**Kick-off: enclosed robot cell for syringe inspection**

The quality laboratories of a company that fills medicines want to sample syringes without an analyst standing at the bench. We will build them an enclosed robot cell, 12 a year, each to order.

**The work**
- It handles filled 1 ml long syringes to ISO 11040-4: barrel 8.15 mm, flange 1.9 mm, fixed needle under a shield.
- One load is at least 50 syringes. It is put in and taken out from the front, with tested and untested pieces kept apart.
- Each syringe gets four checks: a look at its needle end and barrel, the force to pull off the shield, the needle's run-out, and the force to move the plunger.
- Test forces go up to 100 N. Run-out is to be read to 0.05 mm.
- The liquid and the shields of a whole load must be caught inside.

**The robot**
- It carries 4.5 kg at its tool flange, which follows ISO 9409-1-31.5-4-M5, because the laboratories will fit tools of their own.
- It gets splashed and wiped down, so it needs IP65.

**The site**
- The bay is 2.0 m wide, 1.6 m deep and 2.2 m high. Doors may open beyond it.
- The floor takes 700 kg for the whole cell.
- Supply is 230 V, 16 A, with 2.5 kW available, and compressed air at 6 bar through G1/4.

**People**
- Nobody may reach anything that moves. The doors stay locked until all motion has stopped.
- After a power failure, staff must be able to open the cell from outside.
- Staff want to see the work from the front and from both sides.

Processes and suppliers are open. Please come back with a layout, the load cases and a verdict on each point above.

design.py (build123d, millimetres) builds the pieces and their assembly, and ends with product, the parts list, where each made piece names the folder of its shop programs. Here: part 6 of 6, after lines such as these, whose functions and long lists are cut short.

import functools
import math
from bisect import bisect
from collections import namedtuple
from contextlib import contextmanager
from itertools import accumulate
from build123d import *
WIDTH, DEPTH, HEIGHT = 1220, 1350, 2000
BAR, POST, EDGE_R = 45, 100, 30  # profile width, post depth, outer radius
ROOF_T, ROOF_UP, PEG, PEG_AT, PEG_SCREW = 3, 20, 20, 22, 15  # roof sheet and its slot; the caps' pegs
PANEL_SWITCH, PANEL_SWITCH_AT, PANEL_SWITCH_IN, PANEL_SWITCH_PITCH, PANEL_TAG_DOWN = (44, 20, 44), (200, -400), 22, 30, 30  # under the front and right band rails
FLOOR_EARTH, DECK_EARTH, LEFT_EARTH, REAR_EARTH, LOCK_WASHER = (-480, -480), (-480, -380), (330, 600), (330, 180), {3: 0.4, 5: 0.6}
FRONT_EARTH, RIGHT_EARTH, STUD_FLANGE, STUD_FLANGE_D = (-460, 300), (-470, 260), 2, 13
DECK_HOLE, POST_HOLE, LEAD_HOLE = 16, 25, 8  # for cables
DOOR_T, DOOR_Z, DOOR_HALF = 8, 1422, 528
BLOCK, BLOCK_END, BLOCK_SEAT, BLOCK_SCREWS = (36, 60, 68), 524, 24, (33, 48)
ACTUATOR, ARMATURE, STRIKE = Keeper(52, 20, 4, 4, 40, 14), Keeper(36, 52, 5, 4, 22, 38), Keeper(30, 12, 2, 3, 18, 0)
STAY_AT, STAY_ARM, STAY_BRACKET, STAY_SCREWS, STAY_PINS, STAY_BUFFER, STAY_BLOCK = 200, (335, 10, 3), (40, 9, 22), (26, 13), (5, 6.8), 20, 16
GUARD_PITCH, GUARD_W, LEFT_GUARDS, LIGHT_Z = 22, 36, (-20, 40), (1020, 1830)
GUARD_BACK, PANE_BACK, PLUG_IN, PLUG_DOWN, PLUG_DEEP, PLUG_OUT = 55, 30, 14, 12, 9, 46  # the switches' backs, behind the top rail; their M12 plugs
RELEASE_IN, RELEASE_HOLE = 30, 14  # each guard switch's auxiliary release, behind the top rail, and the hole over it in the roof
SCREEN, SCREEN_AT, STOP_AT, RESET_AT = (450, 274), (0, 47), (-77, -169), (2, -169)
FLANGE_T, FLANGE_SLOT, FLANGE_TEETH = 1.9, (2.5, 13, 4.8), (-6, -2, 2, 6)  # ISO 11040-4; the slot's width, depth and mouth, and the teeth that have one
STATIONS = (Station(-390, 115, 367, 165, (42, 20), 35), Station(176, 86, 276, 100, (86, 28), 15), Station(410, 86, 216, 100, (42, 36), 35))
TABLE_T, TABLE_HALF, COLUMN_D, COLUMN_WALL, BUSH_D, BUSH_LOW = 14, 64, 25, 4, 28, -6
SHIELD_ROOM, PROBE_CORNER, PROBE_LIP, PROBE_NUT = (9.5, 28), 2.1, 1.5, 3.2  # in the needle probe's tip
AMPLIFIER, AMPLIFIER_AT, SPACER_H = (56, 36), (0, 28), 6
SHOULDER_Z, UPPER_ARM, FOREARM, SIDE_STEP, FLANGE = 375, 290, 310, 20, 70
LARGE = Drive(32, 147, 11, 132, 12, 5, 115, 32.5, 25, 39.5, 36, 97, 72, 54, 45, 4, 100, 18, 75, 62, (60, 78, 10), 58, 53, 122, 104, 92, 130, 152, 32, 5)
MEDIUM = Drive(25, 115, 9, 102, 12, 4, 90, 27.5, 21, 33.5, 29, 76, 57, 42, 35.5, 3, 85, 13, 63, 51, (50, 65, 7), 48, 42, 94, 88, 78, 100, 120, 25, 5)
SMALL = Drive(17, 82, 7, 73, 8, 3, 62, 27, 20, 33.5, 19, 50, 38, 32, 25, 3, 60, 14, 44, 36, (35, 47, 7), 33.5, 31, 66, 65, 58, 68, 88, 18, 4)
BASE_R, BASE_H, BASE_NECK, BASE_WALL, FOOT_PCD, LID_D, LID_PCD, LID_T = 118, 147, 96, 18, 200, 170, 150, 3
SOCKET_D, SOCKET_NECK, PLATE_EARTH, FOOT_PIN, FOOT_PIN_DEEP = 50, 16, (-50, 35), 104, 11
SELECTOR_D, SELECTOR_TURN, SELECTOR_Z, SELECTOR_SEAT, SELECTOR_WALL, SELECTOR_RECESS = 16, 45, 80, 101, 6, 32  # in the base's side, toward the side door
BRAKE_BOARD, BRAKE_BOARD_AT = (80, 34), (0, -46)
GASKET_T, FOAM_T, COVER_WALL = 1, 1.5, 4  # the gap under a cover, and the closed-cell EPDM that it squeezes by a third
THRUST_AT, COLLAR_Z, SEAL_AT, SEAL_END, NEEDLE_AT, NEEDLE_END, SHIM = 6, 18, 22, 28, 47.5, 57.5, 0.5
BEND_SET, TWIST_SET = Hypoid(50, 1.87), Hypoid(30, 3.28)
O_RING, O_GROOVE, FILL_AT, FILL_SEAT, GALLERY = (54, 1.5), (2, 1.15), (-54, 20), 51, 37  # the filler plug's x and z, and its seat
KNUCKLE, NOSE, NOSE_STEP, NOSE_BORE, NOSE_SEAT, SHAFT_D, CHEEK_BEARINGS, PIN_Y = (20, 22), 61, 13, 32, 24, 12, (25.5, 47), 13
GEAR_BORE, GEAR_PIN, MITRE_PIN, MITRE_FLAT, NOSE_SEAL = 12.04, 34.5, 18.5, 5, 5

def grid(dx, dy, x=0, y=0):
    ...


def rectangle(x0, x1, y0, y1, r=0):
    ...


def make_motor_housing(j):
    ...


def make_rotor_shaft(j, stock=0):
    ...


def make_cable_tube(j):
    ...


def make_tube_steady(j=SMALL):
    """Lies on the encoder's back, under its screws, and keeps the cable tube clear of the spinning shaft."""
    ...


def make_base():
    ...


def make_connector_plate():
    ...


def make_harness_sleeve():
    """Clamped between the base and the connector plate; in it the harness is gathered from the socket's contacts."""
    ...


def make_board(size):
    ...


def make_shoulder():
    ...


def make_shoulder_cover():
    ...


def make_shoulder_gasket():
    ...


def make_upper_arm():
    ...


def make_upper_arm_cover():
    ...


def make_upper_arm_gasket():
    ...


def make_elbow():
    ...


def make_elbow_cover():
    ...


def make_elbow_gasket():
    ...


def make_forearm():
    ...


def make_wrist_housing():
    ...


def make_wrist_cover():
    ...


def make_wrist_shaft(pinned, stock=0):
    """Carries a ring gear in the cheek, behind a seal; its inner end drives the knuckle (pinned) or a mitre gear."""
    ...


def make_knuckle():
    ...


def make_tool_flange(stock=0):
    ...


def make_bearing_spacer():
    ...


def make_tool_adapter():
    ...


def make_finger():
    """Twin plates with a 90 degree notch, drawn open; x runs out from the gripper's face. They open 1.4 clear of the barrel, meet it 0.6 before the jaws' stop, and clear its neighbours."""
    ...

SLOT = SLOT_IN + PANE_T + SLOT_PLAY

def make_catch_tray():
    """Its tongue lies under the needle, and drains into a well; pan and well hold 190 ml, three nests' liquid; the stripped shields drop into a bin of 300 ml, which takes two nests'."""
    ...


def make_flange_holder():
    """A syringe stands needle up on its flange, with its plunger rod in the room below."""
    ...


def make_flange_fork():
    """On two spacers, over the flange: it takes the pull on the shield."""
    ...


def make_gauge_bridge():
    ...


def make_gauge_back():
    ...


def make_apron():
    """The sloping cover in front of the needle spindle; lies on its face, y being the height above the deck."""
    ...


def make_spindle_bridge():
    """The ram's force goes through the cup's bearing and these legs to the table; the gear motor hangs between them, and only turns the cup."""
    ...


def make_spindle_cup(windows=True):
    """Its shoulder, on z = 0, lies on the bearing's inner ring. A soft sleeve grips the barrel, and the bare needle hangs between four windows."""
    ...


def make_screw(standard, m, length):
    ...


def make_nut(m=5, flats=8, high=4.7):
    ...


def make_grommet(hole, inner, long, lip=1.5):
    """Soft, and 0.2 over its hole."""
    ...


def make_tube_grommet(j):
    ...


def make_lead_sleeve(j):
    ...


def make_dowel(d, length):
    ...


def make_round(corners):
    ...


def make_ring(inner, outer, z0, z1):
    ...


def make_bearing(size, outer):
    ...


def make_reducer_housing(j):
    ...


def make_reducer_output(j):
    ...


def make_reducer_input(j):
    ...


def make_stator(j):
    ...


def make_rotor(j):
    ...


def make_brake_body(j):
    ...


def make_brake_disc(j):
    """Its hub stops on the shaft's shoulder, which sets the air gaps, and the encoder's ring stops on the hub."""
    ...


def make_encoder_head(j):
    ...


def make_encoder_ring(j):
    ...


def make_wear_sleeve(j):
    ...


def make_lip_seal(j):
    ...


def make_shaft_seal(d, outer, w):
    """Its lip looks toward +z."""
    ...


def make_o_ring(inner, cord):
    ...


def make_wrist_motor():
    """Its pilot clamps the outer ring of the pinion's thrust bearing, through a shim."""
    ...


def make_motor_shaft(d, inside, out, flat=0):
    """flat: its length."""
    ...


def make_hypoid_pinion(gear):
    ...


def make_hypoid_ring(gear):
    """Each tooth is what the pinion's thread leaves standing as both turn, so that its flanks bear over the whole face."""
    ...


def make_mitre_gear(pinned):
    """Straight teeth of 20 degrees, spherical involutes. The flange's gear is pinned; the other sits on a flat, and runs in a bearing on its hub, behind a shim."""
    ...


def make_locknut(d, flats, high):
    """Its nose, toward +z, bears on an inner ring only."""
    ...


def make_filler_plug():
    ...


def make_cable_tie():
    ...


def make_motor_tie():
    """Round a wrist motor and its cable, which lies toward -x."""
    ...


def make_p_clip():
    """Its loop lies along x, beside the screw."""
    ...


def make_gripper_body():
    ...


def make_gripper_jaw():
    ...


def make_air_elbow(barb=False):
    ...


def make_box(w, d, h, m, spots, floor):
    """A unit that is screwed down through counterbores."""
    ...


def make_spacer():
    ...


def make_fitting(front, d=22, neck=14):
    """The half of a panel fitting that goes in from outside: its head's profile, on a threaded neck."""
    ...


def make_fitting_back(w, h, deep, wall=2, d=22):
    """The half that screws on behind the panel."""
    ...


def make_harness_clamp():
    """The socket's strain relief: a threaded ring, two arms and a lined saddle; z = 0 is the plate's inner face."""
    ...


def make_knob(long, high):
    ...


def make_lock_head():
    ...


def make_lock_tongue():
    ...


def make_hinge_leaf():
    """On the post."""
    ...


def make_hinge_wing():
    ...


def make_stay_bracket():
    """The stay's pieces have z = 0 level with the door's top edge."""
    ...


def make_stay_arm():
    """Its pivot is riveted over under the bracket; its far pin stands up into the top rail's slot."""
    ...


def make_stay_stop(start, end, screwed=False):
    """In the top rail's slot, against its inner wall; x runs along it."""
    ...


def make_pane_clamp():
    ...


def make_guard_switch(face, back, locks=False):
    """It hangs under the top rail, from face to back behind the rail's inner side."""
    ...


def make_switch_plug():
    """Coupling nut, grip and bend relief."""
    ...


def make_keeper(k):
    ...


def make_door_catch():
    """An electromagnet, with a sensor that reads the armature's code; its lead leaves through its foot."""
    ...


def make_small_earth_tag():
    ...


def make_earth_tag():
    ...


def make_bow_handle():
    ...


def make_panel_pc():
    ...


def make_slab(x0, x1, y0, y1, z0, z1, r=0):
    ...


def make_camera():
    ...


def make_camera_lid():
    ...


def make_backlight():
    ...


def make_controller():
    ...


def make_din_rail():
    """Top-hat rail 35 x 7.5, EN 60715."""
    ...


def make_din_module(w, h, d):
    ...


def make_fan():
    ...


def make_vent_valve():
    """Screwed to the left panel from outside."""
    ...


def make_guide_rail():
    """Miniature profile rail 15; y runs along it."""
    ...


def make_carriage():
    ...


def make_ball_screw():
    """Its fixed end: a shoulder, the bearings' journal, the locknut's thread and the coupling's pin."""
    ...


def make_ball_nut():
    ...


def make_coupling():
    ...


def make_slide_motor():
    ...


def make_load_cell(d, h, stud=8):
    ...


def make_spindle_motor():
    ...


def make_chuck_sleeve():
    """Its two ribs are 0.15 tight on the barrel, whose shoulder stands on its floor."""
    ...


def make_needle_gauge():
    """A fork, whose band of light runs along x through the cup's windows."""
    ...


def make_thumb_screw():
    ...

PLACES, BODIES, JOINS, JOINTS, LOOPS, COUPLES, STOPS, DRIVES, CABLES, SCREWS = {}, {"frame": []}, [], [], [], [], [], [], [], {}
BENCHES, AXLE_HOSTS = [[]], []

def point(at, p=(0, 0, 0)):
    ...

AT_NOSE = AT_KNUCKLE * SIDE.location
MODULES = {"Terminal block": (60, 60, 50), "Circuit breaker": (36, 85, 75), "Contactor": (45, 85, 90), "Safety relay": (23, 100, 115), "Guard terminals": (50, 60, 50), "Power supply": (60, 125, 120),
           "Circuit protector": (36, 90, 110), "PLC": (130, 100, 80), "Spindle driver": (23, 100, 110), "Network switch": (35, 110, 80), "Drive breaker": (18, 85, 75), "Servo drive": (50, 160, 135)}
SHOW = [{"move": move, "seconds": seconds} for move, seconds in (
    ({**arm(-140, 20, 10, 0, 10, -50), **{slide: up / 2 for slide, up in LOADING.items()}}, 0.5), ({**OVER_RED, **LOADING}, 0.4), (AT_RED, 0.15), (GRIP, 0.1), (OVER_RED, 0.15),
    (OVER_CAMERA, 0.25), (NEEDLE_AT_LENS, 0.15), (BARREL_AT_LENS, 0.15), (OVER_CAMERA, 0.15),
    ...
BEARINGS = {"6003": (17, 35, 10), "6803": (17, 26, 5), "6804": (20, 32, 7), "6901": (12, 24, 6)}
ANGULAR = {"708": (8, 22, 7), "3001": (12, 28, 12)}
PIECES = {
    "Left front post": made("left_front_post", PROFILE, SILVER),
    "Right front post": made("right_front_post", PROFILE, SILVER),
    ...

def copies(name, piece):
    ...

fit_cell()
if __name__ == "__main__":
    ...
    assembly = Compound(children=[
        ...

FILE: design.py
        *copies("Catch tray", make_catch_tray()),  # Catch tray
        *copies("Flange holder", make_flange_holder()),  # Flange holder
        *copies("Flange fork", make_flange_fork()),  # Flange fork
        *copies("Gauge bridge", make_gauge_bridge()),  # Gauge bridge
        *copies("Gauge back", make_gauge_back()),  # Gauge back
        *copies("Apron", make_apron()),  # Apron
        *copies("Spindle bridge", make_spindle_bridge()),  # Spindle bridge
        *copies("Spindle cup", make_spindle_cup()),  # Spindle cup
        *copies("Amplifier board", make_board(AMPLIFIER)),  # Amplifier board
        *copies("Brake board", make_board(BRAKE_BOARD)),  # Brake board
        *copies("Arm base", make_base()),  # Arm base
        *copies("Shoulder", make_shoulder()),  # Shoulder
        *copies("Upper arm", make_upper_arm()),  # Upper arm
        *copies("Upper arm cover", make_upper_arm_cover()),  # Upper arm cover
        *copies("Elbow", make_elbow()),  # Elbow
        *copies("Forearm", make_forearm()),  # Forearm
        *copies("Wrist housing", make_wrist_housing()),  # Wrist housing
        *copies("Connector plate", make_connector_plate()),  # Connector plate
        *copies("Harness sleeve", make_harness_sleeve()),  # Harness sleeve
        *copies("Shoulder cover", make_shoulder_cover()),  # Shoulder cover
        *copies("Elbow cover", make_elbow_cover()),  # Elbow cover
        *copies("Shoulder gasket", make_shoulder_gasket()),  # Shoulder gasket
        *copies("Upper arm gasket", make_upper_arm_gasket()),  # Upper arm gasket
        *copies("Elbow gasket", make_elbow_gasket()),  # Elbow gasket
        *copies("Wrist cover", make_wrist_cover()),  # Wrist cover
        *copies("Bend shaft", make_wrist_shaft(True)),  # Bend shaft
        *copies("Cross shaft", make_wrist_shaft(False)),  # Cross shaft
        *copies("Knuckle", make_knuckle()),  # Knuckle
        *copies("Tool flange", make_tool_flange()),  # Tool flange
        *copies("Bearing spacer", make_bearing_spacer()),  # Bearing spacer
        *copies("Tool adapter", make_tool_adapter()),  # Tool adapter
        *copies("Gripper finger", make_finger()),  # Gripper finger
        *copies("Motor housing 32", make_motor_housing(LARGE)),  # Motor housing 32
        *copies("Rotor shaft 32", make_rotor_shaft(LARGE)),  # Rotor shaft 32
        *copies("Cable tube 32", make_cable_tube(LARGE)),  # Cable tube 32
        *copies("Reducer housing 32", make_reducer_housing(LARGE)),  # Reducer housing 32
        *copies("Reducer output 32", make_reducer_output(LARGE)),  # Reducer output 32
        *copies("Reducer input 32", make_reducer_input(LARGE)),  # Reducer input 32
        *copies("Stator 32", make_stator(LARGE)),  # Stator 32
        *copies("Rotor 32", make_rotor(LARGE)),  # Rotor 32
        *copies("Brake body 32", make_brake_body(LARGE)),  # Brake body 32
        *copies("Brake disc 32", make_brake_disc(LARGE)),  # Brake disc 32
        *copies("Encoder head 32", make_encoder_head(LARGE)),  # Encoder head 32
        *copies("Encoder ring 32", make_encoder_ring(LARGE)),  # Encoder ring 32
        *copies("Lip seal 32", make_lip_seal(LARGE)),  # Lip seal 32
        *copies("Lead sleeve 32", make_lead_sleeve(LARGE)),  # Lead sleeve 32
        *copies("Wear sleeve 32", make_wear_sleeve(LARGE)),  # Wear sleeve 32
        *copies("Bearing 60x78 inner ring", make_bearing(LARGE.ring, False)),  # Bearing 60x78 inner ring
        *copies("Bearing 60x78 outer ring", make_bearing(LARGE.ring, True)),  # Bearing 60x78 outer ring
        *copies("Motor housing 25", make_motor_housing(MEDIUM)),  # Motor housing 25
        *copies("Rotor shaft 25", make_rotor_shaft(MEDIUM)),  # Rotor shaft 25
        *copies("Cable tube 25", make_cable_tube(MEDIUM)),  # Cable tube 25
        *copies("Reducer housing 25", make_reducer_housing(MEDIUM)),  # Reducer housing 25
        *copies("Reducer output 25", make_reducer_output(MEDIUM)),  # Reducer output 25
        *copies("Reducer input 25", make_reducer_input(MEDIUM)),  # Reducer input 25
        *copies("Stator 25", make_stator(MEDIUM)),  # Stator 25
        *copies("Rotor 25", make_rotor(MEDIUM)),  # Rotor 25
        *copies("Brake body 25", make_brake_body(MEDIUM)),  # Brake body 25
        *copies("Brake disc 25", make_brake_disc(MEDIUM)),  # Brake disc 25
        *copies("Encoder head 25", make_encoder_head(MEDIUM)),  # Encoder head 25
        *copies("Encoder ring 25", make_encoder_ring(MEDIUM)),  # Encoder ring 25
        *copies("Lip seal 25", make_lip_seal(MEDIUM)),  # Lip seal 25
        *copies("Lead sleeve 25", make_lead_sleeve(MEDIUM)),  # Lead sleeve 25
        *copies("Wear sleeve 25", make_wear_sleeve(MEDIUM)),  # Wear sleeve 25
        *copies("Bearing 50x65 inner ring", make_bearing(MEDIUM.ring, False)),  # Bearing 50x65 inner ring
        *copies("Bearing 50x65 outer ring", make_bearing(MEDIUM.ring, True)),  # Bearing 50x65 outer ring
        *copies("Motor housing 17", make_motor_housing(SMALL)),  # Motor housing 17
        *copies("Rotor shaft 17", make_rotor_shaft(SMALL)),  # Rotor shaft 17

        *copies("Cable tube 17", make_cable_tube(SMALL)),  # Cable tube 17
        *copies("Tube steady", make_tube_steady()),  # Tube steady
        *copies("Reducer housing 17", make_reducer_housing(SMALL)),  # Reducer housing 17
        *copies("Reducer output 17", make_reducer_output(SMALL)),  # Reducer output 17
        *copies("Reducer input 17", make_reducer_input(SMALL)),  # Reducer input 17
        *copies("Stator 17", make_stator(SMALL)),  # Stator 17
        *copies("Rotor 17", make_rotor(SMALL)),  # Rotor 17
        *copies("Brake body 17", make_brake_body(SMALL)),  # Brake body 17
        *copies("Brake disc 17", make_brake_disc(SMALL)),  # Brake disc 17
        *copies("Encoder head 17", make_encoder_head(SMALL)),  # Encoder head 17
        *copies("Encoder ring 17", make_encoder_ring(SMALL)),  # Encoder ring 17
        *copies("Lip seal 17", make_lip_seal(SMALL)),  # Lip seal 17
        *copies("Lead sleeve 17", make_lead_sleeve(SMALL)),  # Lead sleeve 17
        *copies("Wear sleeve 17", make_wear_sleeve(SMALL)),  # Wear sleeve 17
        *copies("Bearing 35x47 inner ring", make_bearing(SMALL.ring, False)),  # Bearing 35x47 inner ring
        *copies("Bearing 35x47 outer ring", make_bearing(SMALL.ring, True)),  # Bearing 35x47 outer ring
        *copies("Bearing 708 inner ring", make_bearing(ANGULAR["708"], False)),  # Bearing 708 inner ring
        *copies("Bearing 708 outer ring", make_bearing(ANGULAR["708"], True)),  # Bearing 708 outer ring
        *copies("Bearing 3001 inner ring", make_bearing(ANGULAR["3001"], False)),  # Bearing 3001 inner ring
        *copies("Bearing 3001 outer ring", make_bearing(ANGULAR["3001"], True)),  # Bearing 3001 outer ring
        *copies("Bearing 6003 inner ring", make_bearing(BEARINGS["6003"], False)),  # Bearing 6003 inner ring
        *copies("Bearing 6003 outer ring", make_bearing(BEARINGS["6003"], True)),  # Bearing 6003 outer ring
        *copies("Bearing 6803 inner ring", make_bearing(BEARINGS["6803"], False)),  # Bearing 6803 inner ring
        *copies("Bearing 6803 outer ring", make_bearing(BEARINGS["6803"], True)),  # Bearing 6803 outer ring
        *copies("Bearing 6804 inner ring", make_bearing(BEARINGS["6804"], False)),  # Bearing 6804 inner ring
        *copies("Bearing 6804 outer ring", make_bearing(BEARINGS["6804"], True)),  # Bearing 6804 outer ring
        *copies("Bearing 6901 inner ring", make_bearing(BEARINGS["6901"], False)),  # Bearing 6901 inner ring
        *copies("Bearing 6901 outer ring", make_bearing(BEARINGS["6901"], True)),  # Bearing 6901 outer ring
        *copies("Dowel 3x14", make_dowel(3, 14)),  # Dowel 3x14
        *copies("Dowel 3x20", make_dowel(3, 20)),  # Dowel 3x20
        *copies("Dowel 4x14", make_dowel(4, 14)),  # Dowel 4x14
        *copies("Dowel 4x40", make_dowel(4, 40)),  # Dowel 4x40
        *copies("Dowel 5x14", make_dowel(5, 14)),  # Dowel 5x14
        *copies("Dowel 6x20", make_dowel(6, 20)),  # Dowel 6x20
        *copies("Dowel 8x24", make_dowel(8, 24)),  # Dowel 8x24
        *copies("Washer M5", make_ring(5.3, 10, 0, 1)),  # Washer M5
        *copies("Nut M5", make_nut()),  # Nut M5
        *copies("Wrist motor", make_wrist_motor()),  # Wrist motor
        *copies("Wrist motor shaft", make_motor_shaft(6, 29, 18, 15)),  # Wrist motor shaft
        *copies("Bend pinion", make_hypoid_pinion(BEND_SET)),  # Bend pinion
        *copies("Bend ring gear", make_hypoid_ring(BEND_SET)),  # Bend ring gear
        *copies("Cross pinion", make_hypoid_pinion(TWIST_SET)),  # Cross pinion
        *copies("Cross ring gear", make_hypoid_ring(TWIST_SET)),  # Cross ring gear
        *copies("Cross mitre gear", make_mitre_gear(False)),  # Cross mitre gear
        *copies("Flange mitre gear", make_mitre_gear(True)),  # Flange mitre gear
        *copies("Needle bearing", make_ring(10.03, 14.02, 0, NEEDLE_END - NEEDLE_AT)),  # Needle bearing
        *copies("Pinion locknut", make_locknut(12, 17, 4)),  # Pinion locknut
        *copies("Pinion shim", make_ring(23, 27.9, 0, SHIM)),  # Pinion shim
        *copies("Cover shim", make_ring(20, 23.9, 0, SHIM)),  # Cover shim
        *copies("Mitre shim", make_ring(17.1, 20, 0, SHIM)),  # Mitre shim
        *copies("Pinion seal", make_shaft_seal(10, 22, SEAL_END - SEAL_AT)),  # Pinion seal
        *copies("Cheek seal", make_shaft_seal(16, 24, 3)),  # Cheek seal
        *copies("Flange seal", make_shaft_seal(22, NOSE_BORE, NOSE_SEAL)),  # Flange seal
        *copies("Cover O-ring", make_o_ring(*O_RING)),  # Cover O-ring
        *copies("Filler plug", make_filler_plug()),  # Filler plug
        *copies("Gallery plug", make_round(rectangle(0, 3.015, -8, 0))),  # Gallery plug
        *copies("Cable tie", make_cable_tie()),  # Cable tie
        *copies("Motor tie", make_motor_tie()),  # Motor tie
        *copies("P-clip", make_p_clip()),  # P-clip
        *copies("Gripper body", make_gripper_body()),  # Gripper body
        *copies("Gripper jaw", make_gripper_jaw()),  # Gripper jaw
        *copies("Air elbow", make_air_elbow()),  # Air elbow
        *copies("Port elbow", make_air_elbow(barb=True)),  # Port elbow
        *copies("Cable gland", make_round([(1.1, -10), (2.5, -10), (2.5, 0), (4, 0), (4, 5, 1.5), (1.1, 5)])),  # Cable gland
        *copies("Tube grommet 32", make_tube_grommet(LARGE)),  # Tube grommet 32
        *copies("Tube grommet 25", make_tube_grommet(MEDIUM)),  # Tube grommet 25
        *copies("Tube grommet 17", make_tube_grommet(SMALL)),  # Tube grommet 17
        *copies("Deck grommet", make_grommet(DECK_HOLE, 12, 12)),  # Deck grommet
        *copies("Post grommet", make_grommet(POST_HOLE, 21, 9)),  # Post grommet
        *copies("Lead grommet", make_grommet(LEAD_HOLE, 5, 20)),  # Lead grommet
        *copies("Gripper valve", make_box(15, 44, 30, 3, grid(0, 32), 11)),  # Gripper valve
        *copies("Board spacer", make_spacer()),  # Board spacer
        *copies("Arm connector", make_fitting([(30, 0), (30, 4), (26, 4), (26, 34)], SOCKET_D, SOCKET_NECK)),  # Arm connector
        *copies("Arm connector nut", make_ring(SOCKET_D, 58, -LID_T - 5, -LID_T)),  # Arm connector nut
        *copies("Harness clamp", make_harness_clamp()),  # Harness clamp
        *copies("Brake release button", make_fitting([(17, 0), (17, 8), (14, 11)], 16, 8)),  # Brake release button
        *copies("Brake release nut", make_ring(16, 21, -COVER_WALL - 3, -COVER_WALL)),  # Brake release nut
        *copies("Brake selector", make_fitting([(11, 0), (11, 4), (8, 7)], SELECTOR_D, 15)),  # Brake selector
        *copies("Brake selector switch", make_fitting_back(22, 22, 15, SELECTOR_WALL, SELECTOR_D)),  # Brake selector switch
        *copies("Guide rail", make_guide_rail()),  # Guide rail
        *copies("Guide carriage", make_carriage()),  # Guide carriage
        *copies("Ball screw", make_ball_screw()),  # Ball screw
        *copies("Ball nut", make_ball_nut()),  # Ball nut
        *copies("Screw locknut", make_locknut(8, 13, 6)),  # Screw locknut
        *copies("Coupling", make_coupling()),  # Coupling
        *copies("Slide motor", make_slide_motor()),  # Slide motor
        *copies("Slide motor shaft", make_motor_shaft(8, 39, 25)),  # Slide motor shaft
        *copies("Column bush", make_round([(12.53, 1.5), (17.5, 1.5), (17.5, 0), (14.025, 0), (14.025, BUSH_LOW - TABLE_T), (12.53, BUSH_LOW - TABLE_T)])),  # Column bush
        *copies("Load cell 1", make_load_cell(*STATIONS[0].cell)),  # Load cell 1
        *copies("Load cell 2", make_load_cell(*STATIONS[1].cell, 12)),  # Load cell 2
        *copies("Load cell 3", make_load_cell(*STATIONS[2].cell)),  # Load cell 3
        *copies("Spindle motor", make_spindle_motor()),  # Spindle motor
        *copies("Spindle motor shaft", make_motor_shaft(6, 24, 25, 12)),  # Spindle motor shaft
        *copies("Chuck sleeve", make_chuck_sleeve()),  # Chuck sleeve
        *copies("Needle gauge", make_needle_gauge()),  # Needle gauge
        *copies("Fork spacer", make_ring(3.2, 6, 0, FLANGE_SLOT[0])),  # Fork spacer
        *copies("Probe locknut", make_nut(6, 10, PROBE_NUT)),  # Probe locknut
        *copies("Thumb screw", make_thumb_screw()),  # Thumb screw
        *copies("Hinge leaf", make_hinge_leaf()),  # Hinge leaf
        *copies("Hinge wing", make_hinge_wing()),  # Hinge wing
        *copies("Stay bracket", make_stay_bracket()),  # Stay bracket
        *copies("Stay arm", make_stay_arm()),  # Stay arm
        *copies("Stay stop", make_stay_stop(-STAY_BLOCK / 2, STAY_BLOCK / 2, True)),  # Stay stop
        *copies("Stay buffer", make_stay_stop(STAY_BLOCK / 2, STAY_BLOCK / 2 + STAY_BUFFER)),  # Stay buffer
        *copies("Pane clamp", make_pane_clamp()),  # Pane clamp
        *copies("Guard switch", make_guard_switch(DOOR_T + BLOCK[1] + ACTUATOR.t - BAR, GUARD_BACK, True)),  # Guard switch
        *copies("Guard actuator", make_keeper(ACTUATOR)),  # Guard actuator
        *copies("Pane switch", make_guard_switch(SLOT + 6 - BAR, PANE_BACK)),  # Pane switch
        *copies("Panel switch", make_box(*PANEL_SWITCH, 4, grid(PANEL_SWITCH_PITCH, 0), 8)),  # Panel switch
        *copies("Switch plug", make_switch_plug()),  # Switch plug
        *copies("Socket cap", make_round([(0, -8), (6, -8), (6, 0), (7.25, 0), (7.25, 3, 0.8), (0, 3)])),  # Socket cap
        *copies("Roof plug", make_grommet(RELEASE_HOLE, 0, ROOF_T + 1)),  # Roof plug
        *copies("Pane tag", make_slab(-12.5, 12.5, -12.5, 12.5, 0, 3, 3)),  # Pane tag
        *copies("Door catch", make_door_catch()),  # Door catch
        *copies("Door armature", make_keeper(ARMATURE)),  # Door armature
        *copies("Strike plate", make_keeper(STRIKE)),  # Strike plate
        *copies("Bow handle", make_bow_handle()),  # Bow handle
        *copies("Tray sensor", make_box(44, 20, 30, 4, grid(30, 0), 8)),  # Tray sensor
        *copies("Light bar", make_box(25, LIGHT_Z[1] - LIGHT_Z[0] + 80, 45, 5, grid(0, LIGHT_Z[1] - LIGHT_Z[0]), 11)),  # Light bar
        *copies("Camera", make_camera()),  # Camera
        *copies("Camera lid", make_camera_lid()),  # Camera lid
        *copies("Backlight", make_backlight()),  # Backlight
        *copies("Panel PC", make_panel_pc()),  # Panel PC
        *copies("Touch screen", make_slab(31 - SCREEN[0] / 2, SCREEN[0] / 2 - 31, 31 - SCREEN[1] / 2, SCREEN[1] / 2 - 31, 4, 6)),  # Touch screen
        *copies("Stop button collar", make_round([(11.2, 0), (30, 0), (30, 3), (24, 8), (11.2, 8)])),  # Stop button collar
        *copies("Stop button", make_fitting([(11, 8), (15, 8), (15, 20), (20, 22), (20, 32), (13, 38)])),  # Stop button
        *copies("Stop button contacts", make_fitting_back(30, 40, 45)),  # Stop button contacts
        *copies("Reset button bezel", make_fitting([(15, 0), (15, 8), (13, 10)])),  # Reset button bezel
        *copies("Reset button", make_round([(0, 10), (11.5, 10), (11.5, 13, 1.5), (0, 13)])),  # Reset button
        *copies("Reset button contacts", make_fitting_back(30, 40, 45)),  # Reset button contacts
        *copies("Tower stem", make_fitting([(13, 0), (13, 49)])),  # Tower stem
        *copies("Tower green lamp", make_round(rectangle(0, 16.5, 49, 89))),  # Tower green lamp
        *copies("Tower amber lamp", make_round(rectangle(0, 16.5, 89, 127))),  # Tower amber lamp
        *copies("Tower red lamp", make_round(rectangle(0, 16.5, 127, 166))),  # Tower red lamp
        *copies("Tower cap", make_round([(0, 166), (16.5, 166), (16.5, 175, 2), (0, 175)])),  # Tower cap
        *copies("Tower nut", make_fitting_back(30, 30, 8)),  # Tower nut
        *copies("Panel lock", make_lock_head()),  # Panel lock
        *copies("Panel lock tongue", make_lock_tongue()),  # Panel lock tongue
        *copies("Panel ejector", make_round([(0, -15), (3, -15), (3, 0), (0, 0)])),  # Panel ejector
        *copies("Earth stud", make_round([(0, -STUD_FLANGE), (STUD_FLANGE_D / 2, -STUD_FLANGE), (STUD_FLANGE_D / 2, 0), (2.5, 0), (2.5, 12), (0, 12)])),  # Earth stud
        *copies("Main switch knob", make_knob(40, 46)),  # Main switch knob
        *copies("Main switch", make_fitting_back(50, 60, 65)),  # Main switch
        *copies("Dump valve knob", make_knob(40, 46)),  # Dump valve knob
        *copies("Dump valve", make_fitting_back(45, 60, 60)),  # Dump valve
        *copies("Vent valve", make_vent_valve()),  # Vent valve
        *copies("Air inlet", make_fitting([(14, 0), (14, 8), (8, 8), (8, 22), (6, 24), (6, 40)])),  # Air inlet
        *copies("Air service unit", make_fitting_back(50, 90, 60)),  # Air service unit
        *copies("Mains inlet", make_fitting([(17, 0), (17, 4), (13, 4), (13, 26)])),  # Mains inlet
        *copies("Mains inlet terminals", make_fitting_back(32, 32, 34)),  # Mains inlet terminals
        *copies("Earth tag M5", make_earth_tag()),  # Earth tag M5
        *copies("Earth tag M3", make_small_earth_tag()),  # Earth tag M3
        *copies("Toothed washer M5", make_ring(5.3, 10, 0, LOCK_WASHER[5])),  # Toothed washer M5
        *copies("Toothed washer M3", make_ring(3.2, 6, 0, LOCK_WASHER[3])),  # Toothed washer M3
        *copies("Filter fan", make_fan()),  # Filter fan
        *copies("Arm controller", make_controller()),  # Arm controller
        *copies("DIN rail", make_din_rail()),  # DIN rail
        *copies("Terminal block", make_din_module(*MODULES["Terminal block"])),  # Terminal block
        *copies("Circuit breaker", make_din_module(*MODULES["Circuit breaker"])),  # Circuit breaker
        *copies("Contactor", make_din_module(*MODULES["Contactor"])),  # Contactor
        *copies("Safety relay", make_din_module(*MODULES["Safety relay"])),  # Safety relay
        *copies("Guard terminals", make_din_module(*MODULES["Guard terminals"])),  # Guard terminals
        *copies("Power supply", make_din_module(*MODULES["Power supply"])),  # Power supply
        *copies("Circuit protector", make_din_module(*MODULES["Circuit protector"])),  # Circuit protector
        *copies("Spindle driver", make_din_module(*MODULES["Spindle driver"])),  # Spindle driver
        *copies("PLC", make_din_module(*MODULES["PLC"])),  # PLC
        *copies("Network switch", make_din_module(*MODULES["Network switch"])),  # Network switch
        *copies("Drive breaker", make_din_module(*MODULES["Drive breaker"])),  # Drive breaker
        *copies("Servo drive", make_din_module(*MODULES["Servo drive"])),  # Servo drive
        *copies("Countersunk screw M3x8", make_screw("ISO10642", 3, 8)),  # Countersunk screw M3x8
        *copies("Countersunk screw M4x12", make_screw("ISO10642", 4, 12)),  # Countersunk screw M4x12
        *copies("Countersunk screw M4x25", make_screw("ISO10642", 4, 25)),  # Countersunk screw M4x25
        *copies("Countersunk screw M6x25", make_screw("ISO10642", 6, 25)),  # Countersunk screw M6x25
        *copies("Countersunk screw M6x60", make_screw("ISO10642", 6, 60)),  # Countersunk screw M6x60
        *copies("Countersunk screw M8x30", make_screw("ISO10642", 8, 30)),  # Countersunk screw M8x30
        *copies("Set screw M4x5, thread lock", make_screw("ISO4026", 4, 5)),  # Set screw M4x5, thread lock
        *copies("Set screw M4x10, thread lock", make_screw("ISO4026", 4, 10)),  # Set screw M4x10, thread lock
        *copies("Set screw M5x25, thread lock", make_screw("ISO4026", 5, 25)),  # Set screw M5x25, thread lock
        *copies("Set screw M6x6, thread lock", make_screw("ISO4026", 6, 6)),  # Set screw M6x6, thread lock
        *copies("Cap screw M3x5", make_screw("ISO4762", 3, 5)),  # Cap screw M3x5
        *copies("Cap screw M3x6, thread lock", make_screw("ISO4762", 3, 6)),  # Cap screw M3x6, thread lock
        *copies("Cap screw M3x8, thread lock", make_screw("ISO4762", 3, 8)),  # Cap screw M3x8, thread lock
        *copies("Cap screw M3x10, thread lock", make_screw("ISO4762", 3, 10)),  # Cap screw M3x10, thread lock
        *copies("Cap screw M3x12, thread lock", make_screw("ISO4762", 3, 12)),  # Cap screw M3x12, thread lock
        *copies("Cap screw M3x16, thread lock", make_screw("ISO4762", 3, 16)),  # Cap screw M3x16, thread lock
        *copies("Cap screw M3x20, thread lock", make_screw("ISO4762", 3, 20)),  # Cap screw M3x20, thread lock
        *copies("Cap screw M3x30, thread lock", make_screw("ISO4762", 3, 30)),  # Cap screw M3x30, thread lock
        *copies("Cap screw M3x35", make_screw("ISO4762", 3, 35)),  # Cap screw M3x35
        *copies("Cap screw M4x8, thread lock", make_screw("ISO4762", 4, 8)),  # Cap screw M4x8, thread lock
        *copies("Cap screw M4x10, thread lock", make_screw("ISO4762", 4, 10)),  # Cap screw M4x10, thread lock
        *copies("Cap screw M4x12, thread lock", make_screw("ISO4762", 4, 12)),  # Cap screw M4x12, thread lock
        *copies("Cap screw M4x14, thread lock", make_screw("ISO4762", 4, 14)),  # Cap screw M4x14, thread lock
        *copies("Cap screw M4x16, thread lock", make_screw("ISO4762", 4, 16)),  # Cap screw M4x16, thread lock
        *copies("Cap screw M4x20, thread lock", make_screw("ISO4762", 4, 20)),  # Cap screw M4x20, thread lock
        *copies("Cap screw M4x25, thread lock", make_screw("ISO4762", 4, 25)),  # Cap screw M4x25, thread lock
        *copies("Cap screw M4x35, thread lock", make_screw("ISO4762", 4, 35)),  # Cap screw M4x35, thread lock
        *copies("Cap screw M5x8", make_screw("ISO4762", 5, 8)),  # Cap screw M5x8
        *copies("Cap screw M5x8, thread lock", make_screw("ISO4762", 5, 8)),  # Cap screw M5x8, thread lock
        *copies("Cap screw M5x12, thread lock", make_screw("ISO4762", 5, 12)),  # Cap screw M5x12, thread lock
        *copies("Cap screw M5x16, thread lock", make_screw("ISO4762", 5, 16)),  # Cap screw M5x16, thread lock
        *copies("Cap screw M5x20, thread lock", make_screw("ISO4762", 5, 20)),  # Cap screw M5x20, thread lock
        *copies("Cap screw M5x25, thread lock", make_screw("ISO4762", 5, 25)),  # Cap screw M5x25, thread lock
        *copies("Cap screw M5x30, thread lock", make_screw("ISO4762", 5, 30)),  # Cap screw M5x30, thread lock
        *copies("Cap screw M5x35", make_screw("ISO4762", 5, 35)),  # Cap screw M5x35
        *copies("Cap screw M5x40, thread lock", make_screw("ISO4762", 5, 40)),  # Cap screw M5x40, thread lock
        *copies("Cap screw M5x50", make_screw("ISO4762", 5, 50)),  # Cap screw M5x50
        *copies("Cap screw M5x50, thread lock", make_screw("ISO4762", 5, 50)),  # Cap screw M5x50, thread lock
        *copies("Cap screw M5x120, thread lock", make_screw("ISO4762", 5, 120)),  # Cap screw M5x120, thread lock
        *copies("Cap screw M6x16, thread lock", make_screw("ISO4762", 6, 16)),  # Cap screw M6x16, thread lock
        *copies("Cap screw M6x20, thread lock", make_screw("ISO4762", 6, 20)),  # Cap screw M6x20, thread lock
        *copies("Cap screw M6x22, thread lock", make_screw("ISO4762", 6, 22)),  # Cap screw M6x22, thread lock
        *copies("Cap screw M6x25, thread lock", make_screw("ISO4762", 6, 25)),  # Cap screw M6x25, thread lock
        *copies("Cap screw M8x20, thread lock", make_screw("ISO4762", 8, 20)),  # Cap screw M8x20, thread lock
        *copies("Cap screw M8x35, thread lock", make_screw("ISO4762", 8, 35)),  # Cap screw M8x35, thread lock
        *copies("Cap screw M12x50, thread lock", make_screw("ISO4762", 12, 50)),  # Cap screw M12x50, thread lock
        *copies("Button screw M3x6", make_screw("ISO7380", 3, 6)),  # Button screw M3x6
        *copies("Button screw M4x6", make_screw("ISO7380", 4, 6)),  # Button screw M4x6
        *copies("Button screw M4x8", make_screw("ISO7380", 4, 8)),  # Button screw M4x8
        *copies("Button screw M4x10", make_screw("ISO7380", 4, 10)),  # Button screw M4x10
        *copies("Button screw M4x12", make_screw("ISO7380", 4, 12)),  # Button screw M4x12
        *copies("Button screw M5x10", make_screw("ISO7380", 5, 10)),  # Button screw M5x10
        *copies("Button screw M5x12", make_screw("ISO7380", 5, 12)),  # Button screw M5x12
        *copies("Button screw M5x14", make_screw("ISO7380", 5, 14)),  # Button screw M5x14
        *copies("Button screw M5x16", make_screw("ISO7380", 5, 16)),  # Button screw M5x16
        *copies("Button screw M6x16", make_screw("ISO7380", 6, 16)),  # Button screw M6x16
    ])

    product = {
        "name": "Enclosed robot cell for syringe inspection, with a six-axis arm",
        "yearly": 12,
        "pieces": {**PIECES, **{name: {"bought": f"{standard} M{m}x{length}"} for name, (standard, m, length) in SCREWS.items()}},
        "bodies": BODIES,
        "joins": JOINS,
        "joints": JOINTS,
        "loops": LOOPS,
        "stops": STOPS,
        "couples": COUPLES,
        "drives": DRIVES,
        "tools": [{"on": "Tool flange-1", "at": point(AT_NOSE, (0, 0, FLANGE)), "payload_kg": 4.5}],
        # Rails. 230 V 16 A: inlet, main switch, breaker with 30 mA trip; from there to the 24 V supply, and through two contactors in series to the arm's
        # controller (9 A) and, by a 6 A breaker, the three slide drives (1 A each). Earth: the terminal block's bar, and from it floor, deck, all four panels, and each link of the arm.
        # 24 V 15 A, through the protector's eight channels of 1 to 4 A: PLC with tower, backlight, tray sensors, needle gauge and amplifier boards; safety relay with guard switches, their locks, the
        # doors' magnets, the panel switches, the vent valve and the spindle driver; network switch and camera; panel PC; fan and lights; the slide drives' logic and brakes; the controller's logic and brakes; the brake release (11 A in all).
        # Air, 6 bar: regulator, dump valve, vent valve, gripper valve.
        # The stop button goes in two channels to the safety relay, and so do guard switches, pane and panel switches and the doors' magnets, in series by the guard terminals. It stops the drives, then opens
        # their safe torque off, both contactors and the spindle driver, and vents the gripper, until the blue button resets it. The doors stay locked at top and foot until the contactors are open, the vent valve reports the air off and the PLC's safe inputs
        # report standstill. Without power the magnets let go, and a key through the roof frees each guard switch.
        # Brake release: live only while both contactors are open. The key switch in the base's side picks one axis, and the button on the shoulder, while it is held, frees that one for 0.05 s twice a second, timed by the brake board.
        # Arm: the controller holds six drives (12 A peak on axes 1 and 2, 7 A on 3, 3 A on 4 to 6) and the 24 V brake outputs. One trunk goes to the base's socket, and from there
        # one torsion-rated hybrid cable with FEP cores (phases and earth of 0.75, 0.5 and 0.25 mm2, brake pair, encoder pairs) to each axis, the brake lines by way of the brake board.
        # Slides: one hybrid cable from each drive. Load cells: amplifier board, then 0 to 10 V to the PLC; the needle gauge likewise gives 0 to 10 V. Valve and jaw sensors: the controller's inputs and outputs.
        "cables": CABLES,
        "tolerances": {"together": [["Forearm", "Wrist housing"]]},
        "order": BENCHES[0],
        "show": SHOW,
        "spec": {"size": [1770, 1440, HEIGHT], "grams": 600000, "volts": 230, "watts": 2500},
    }
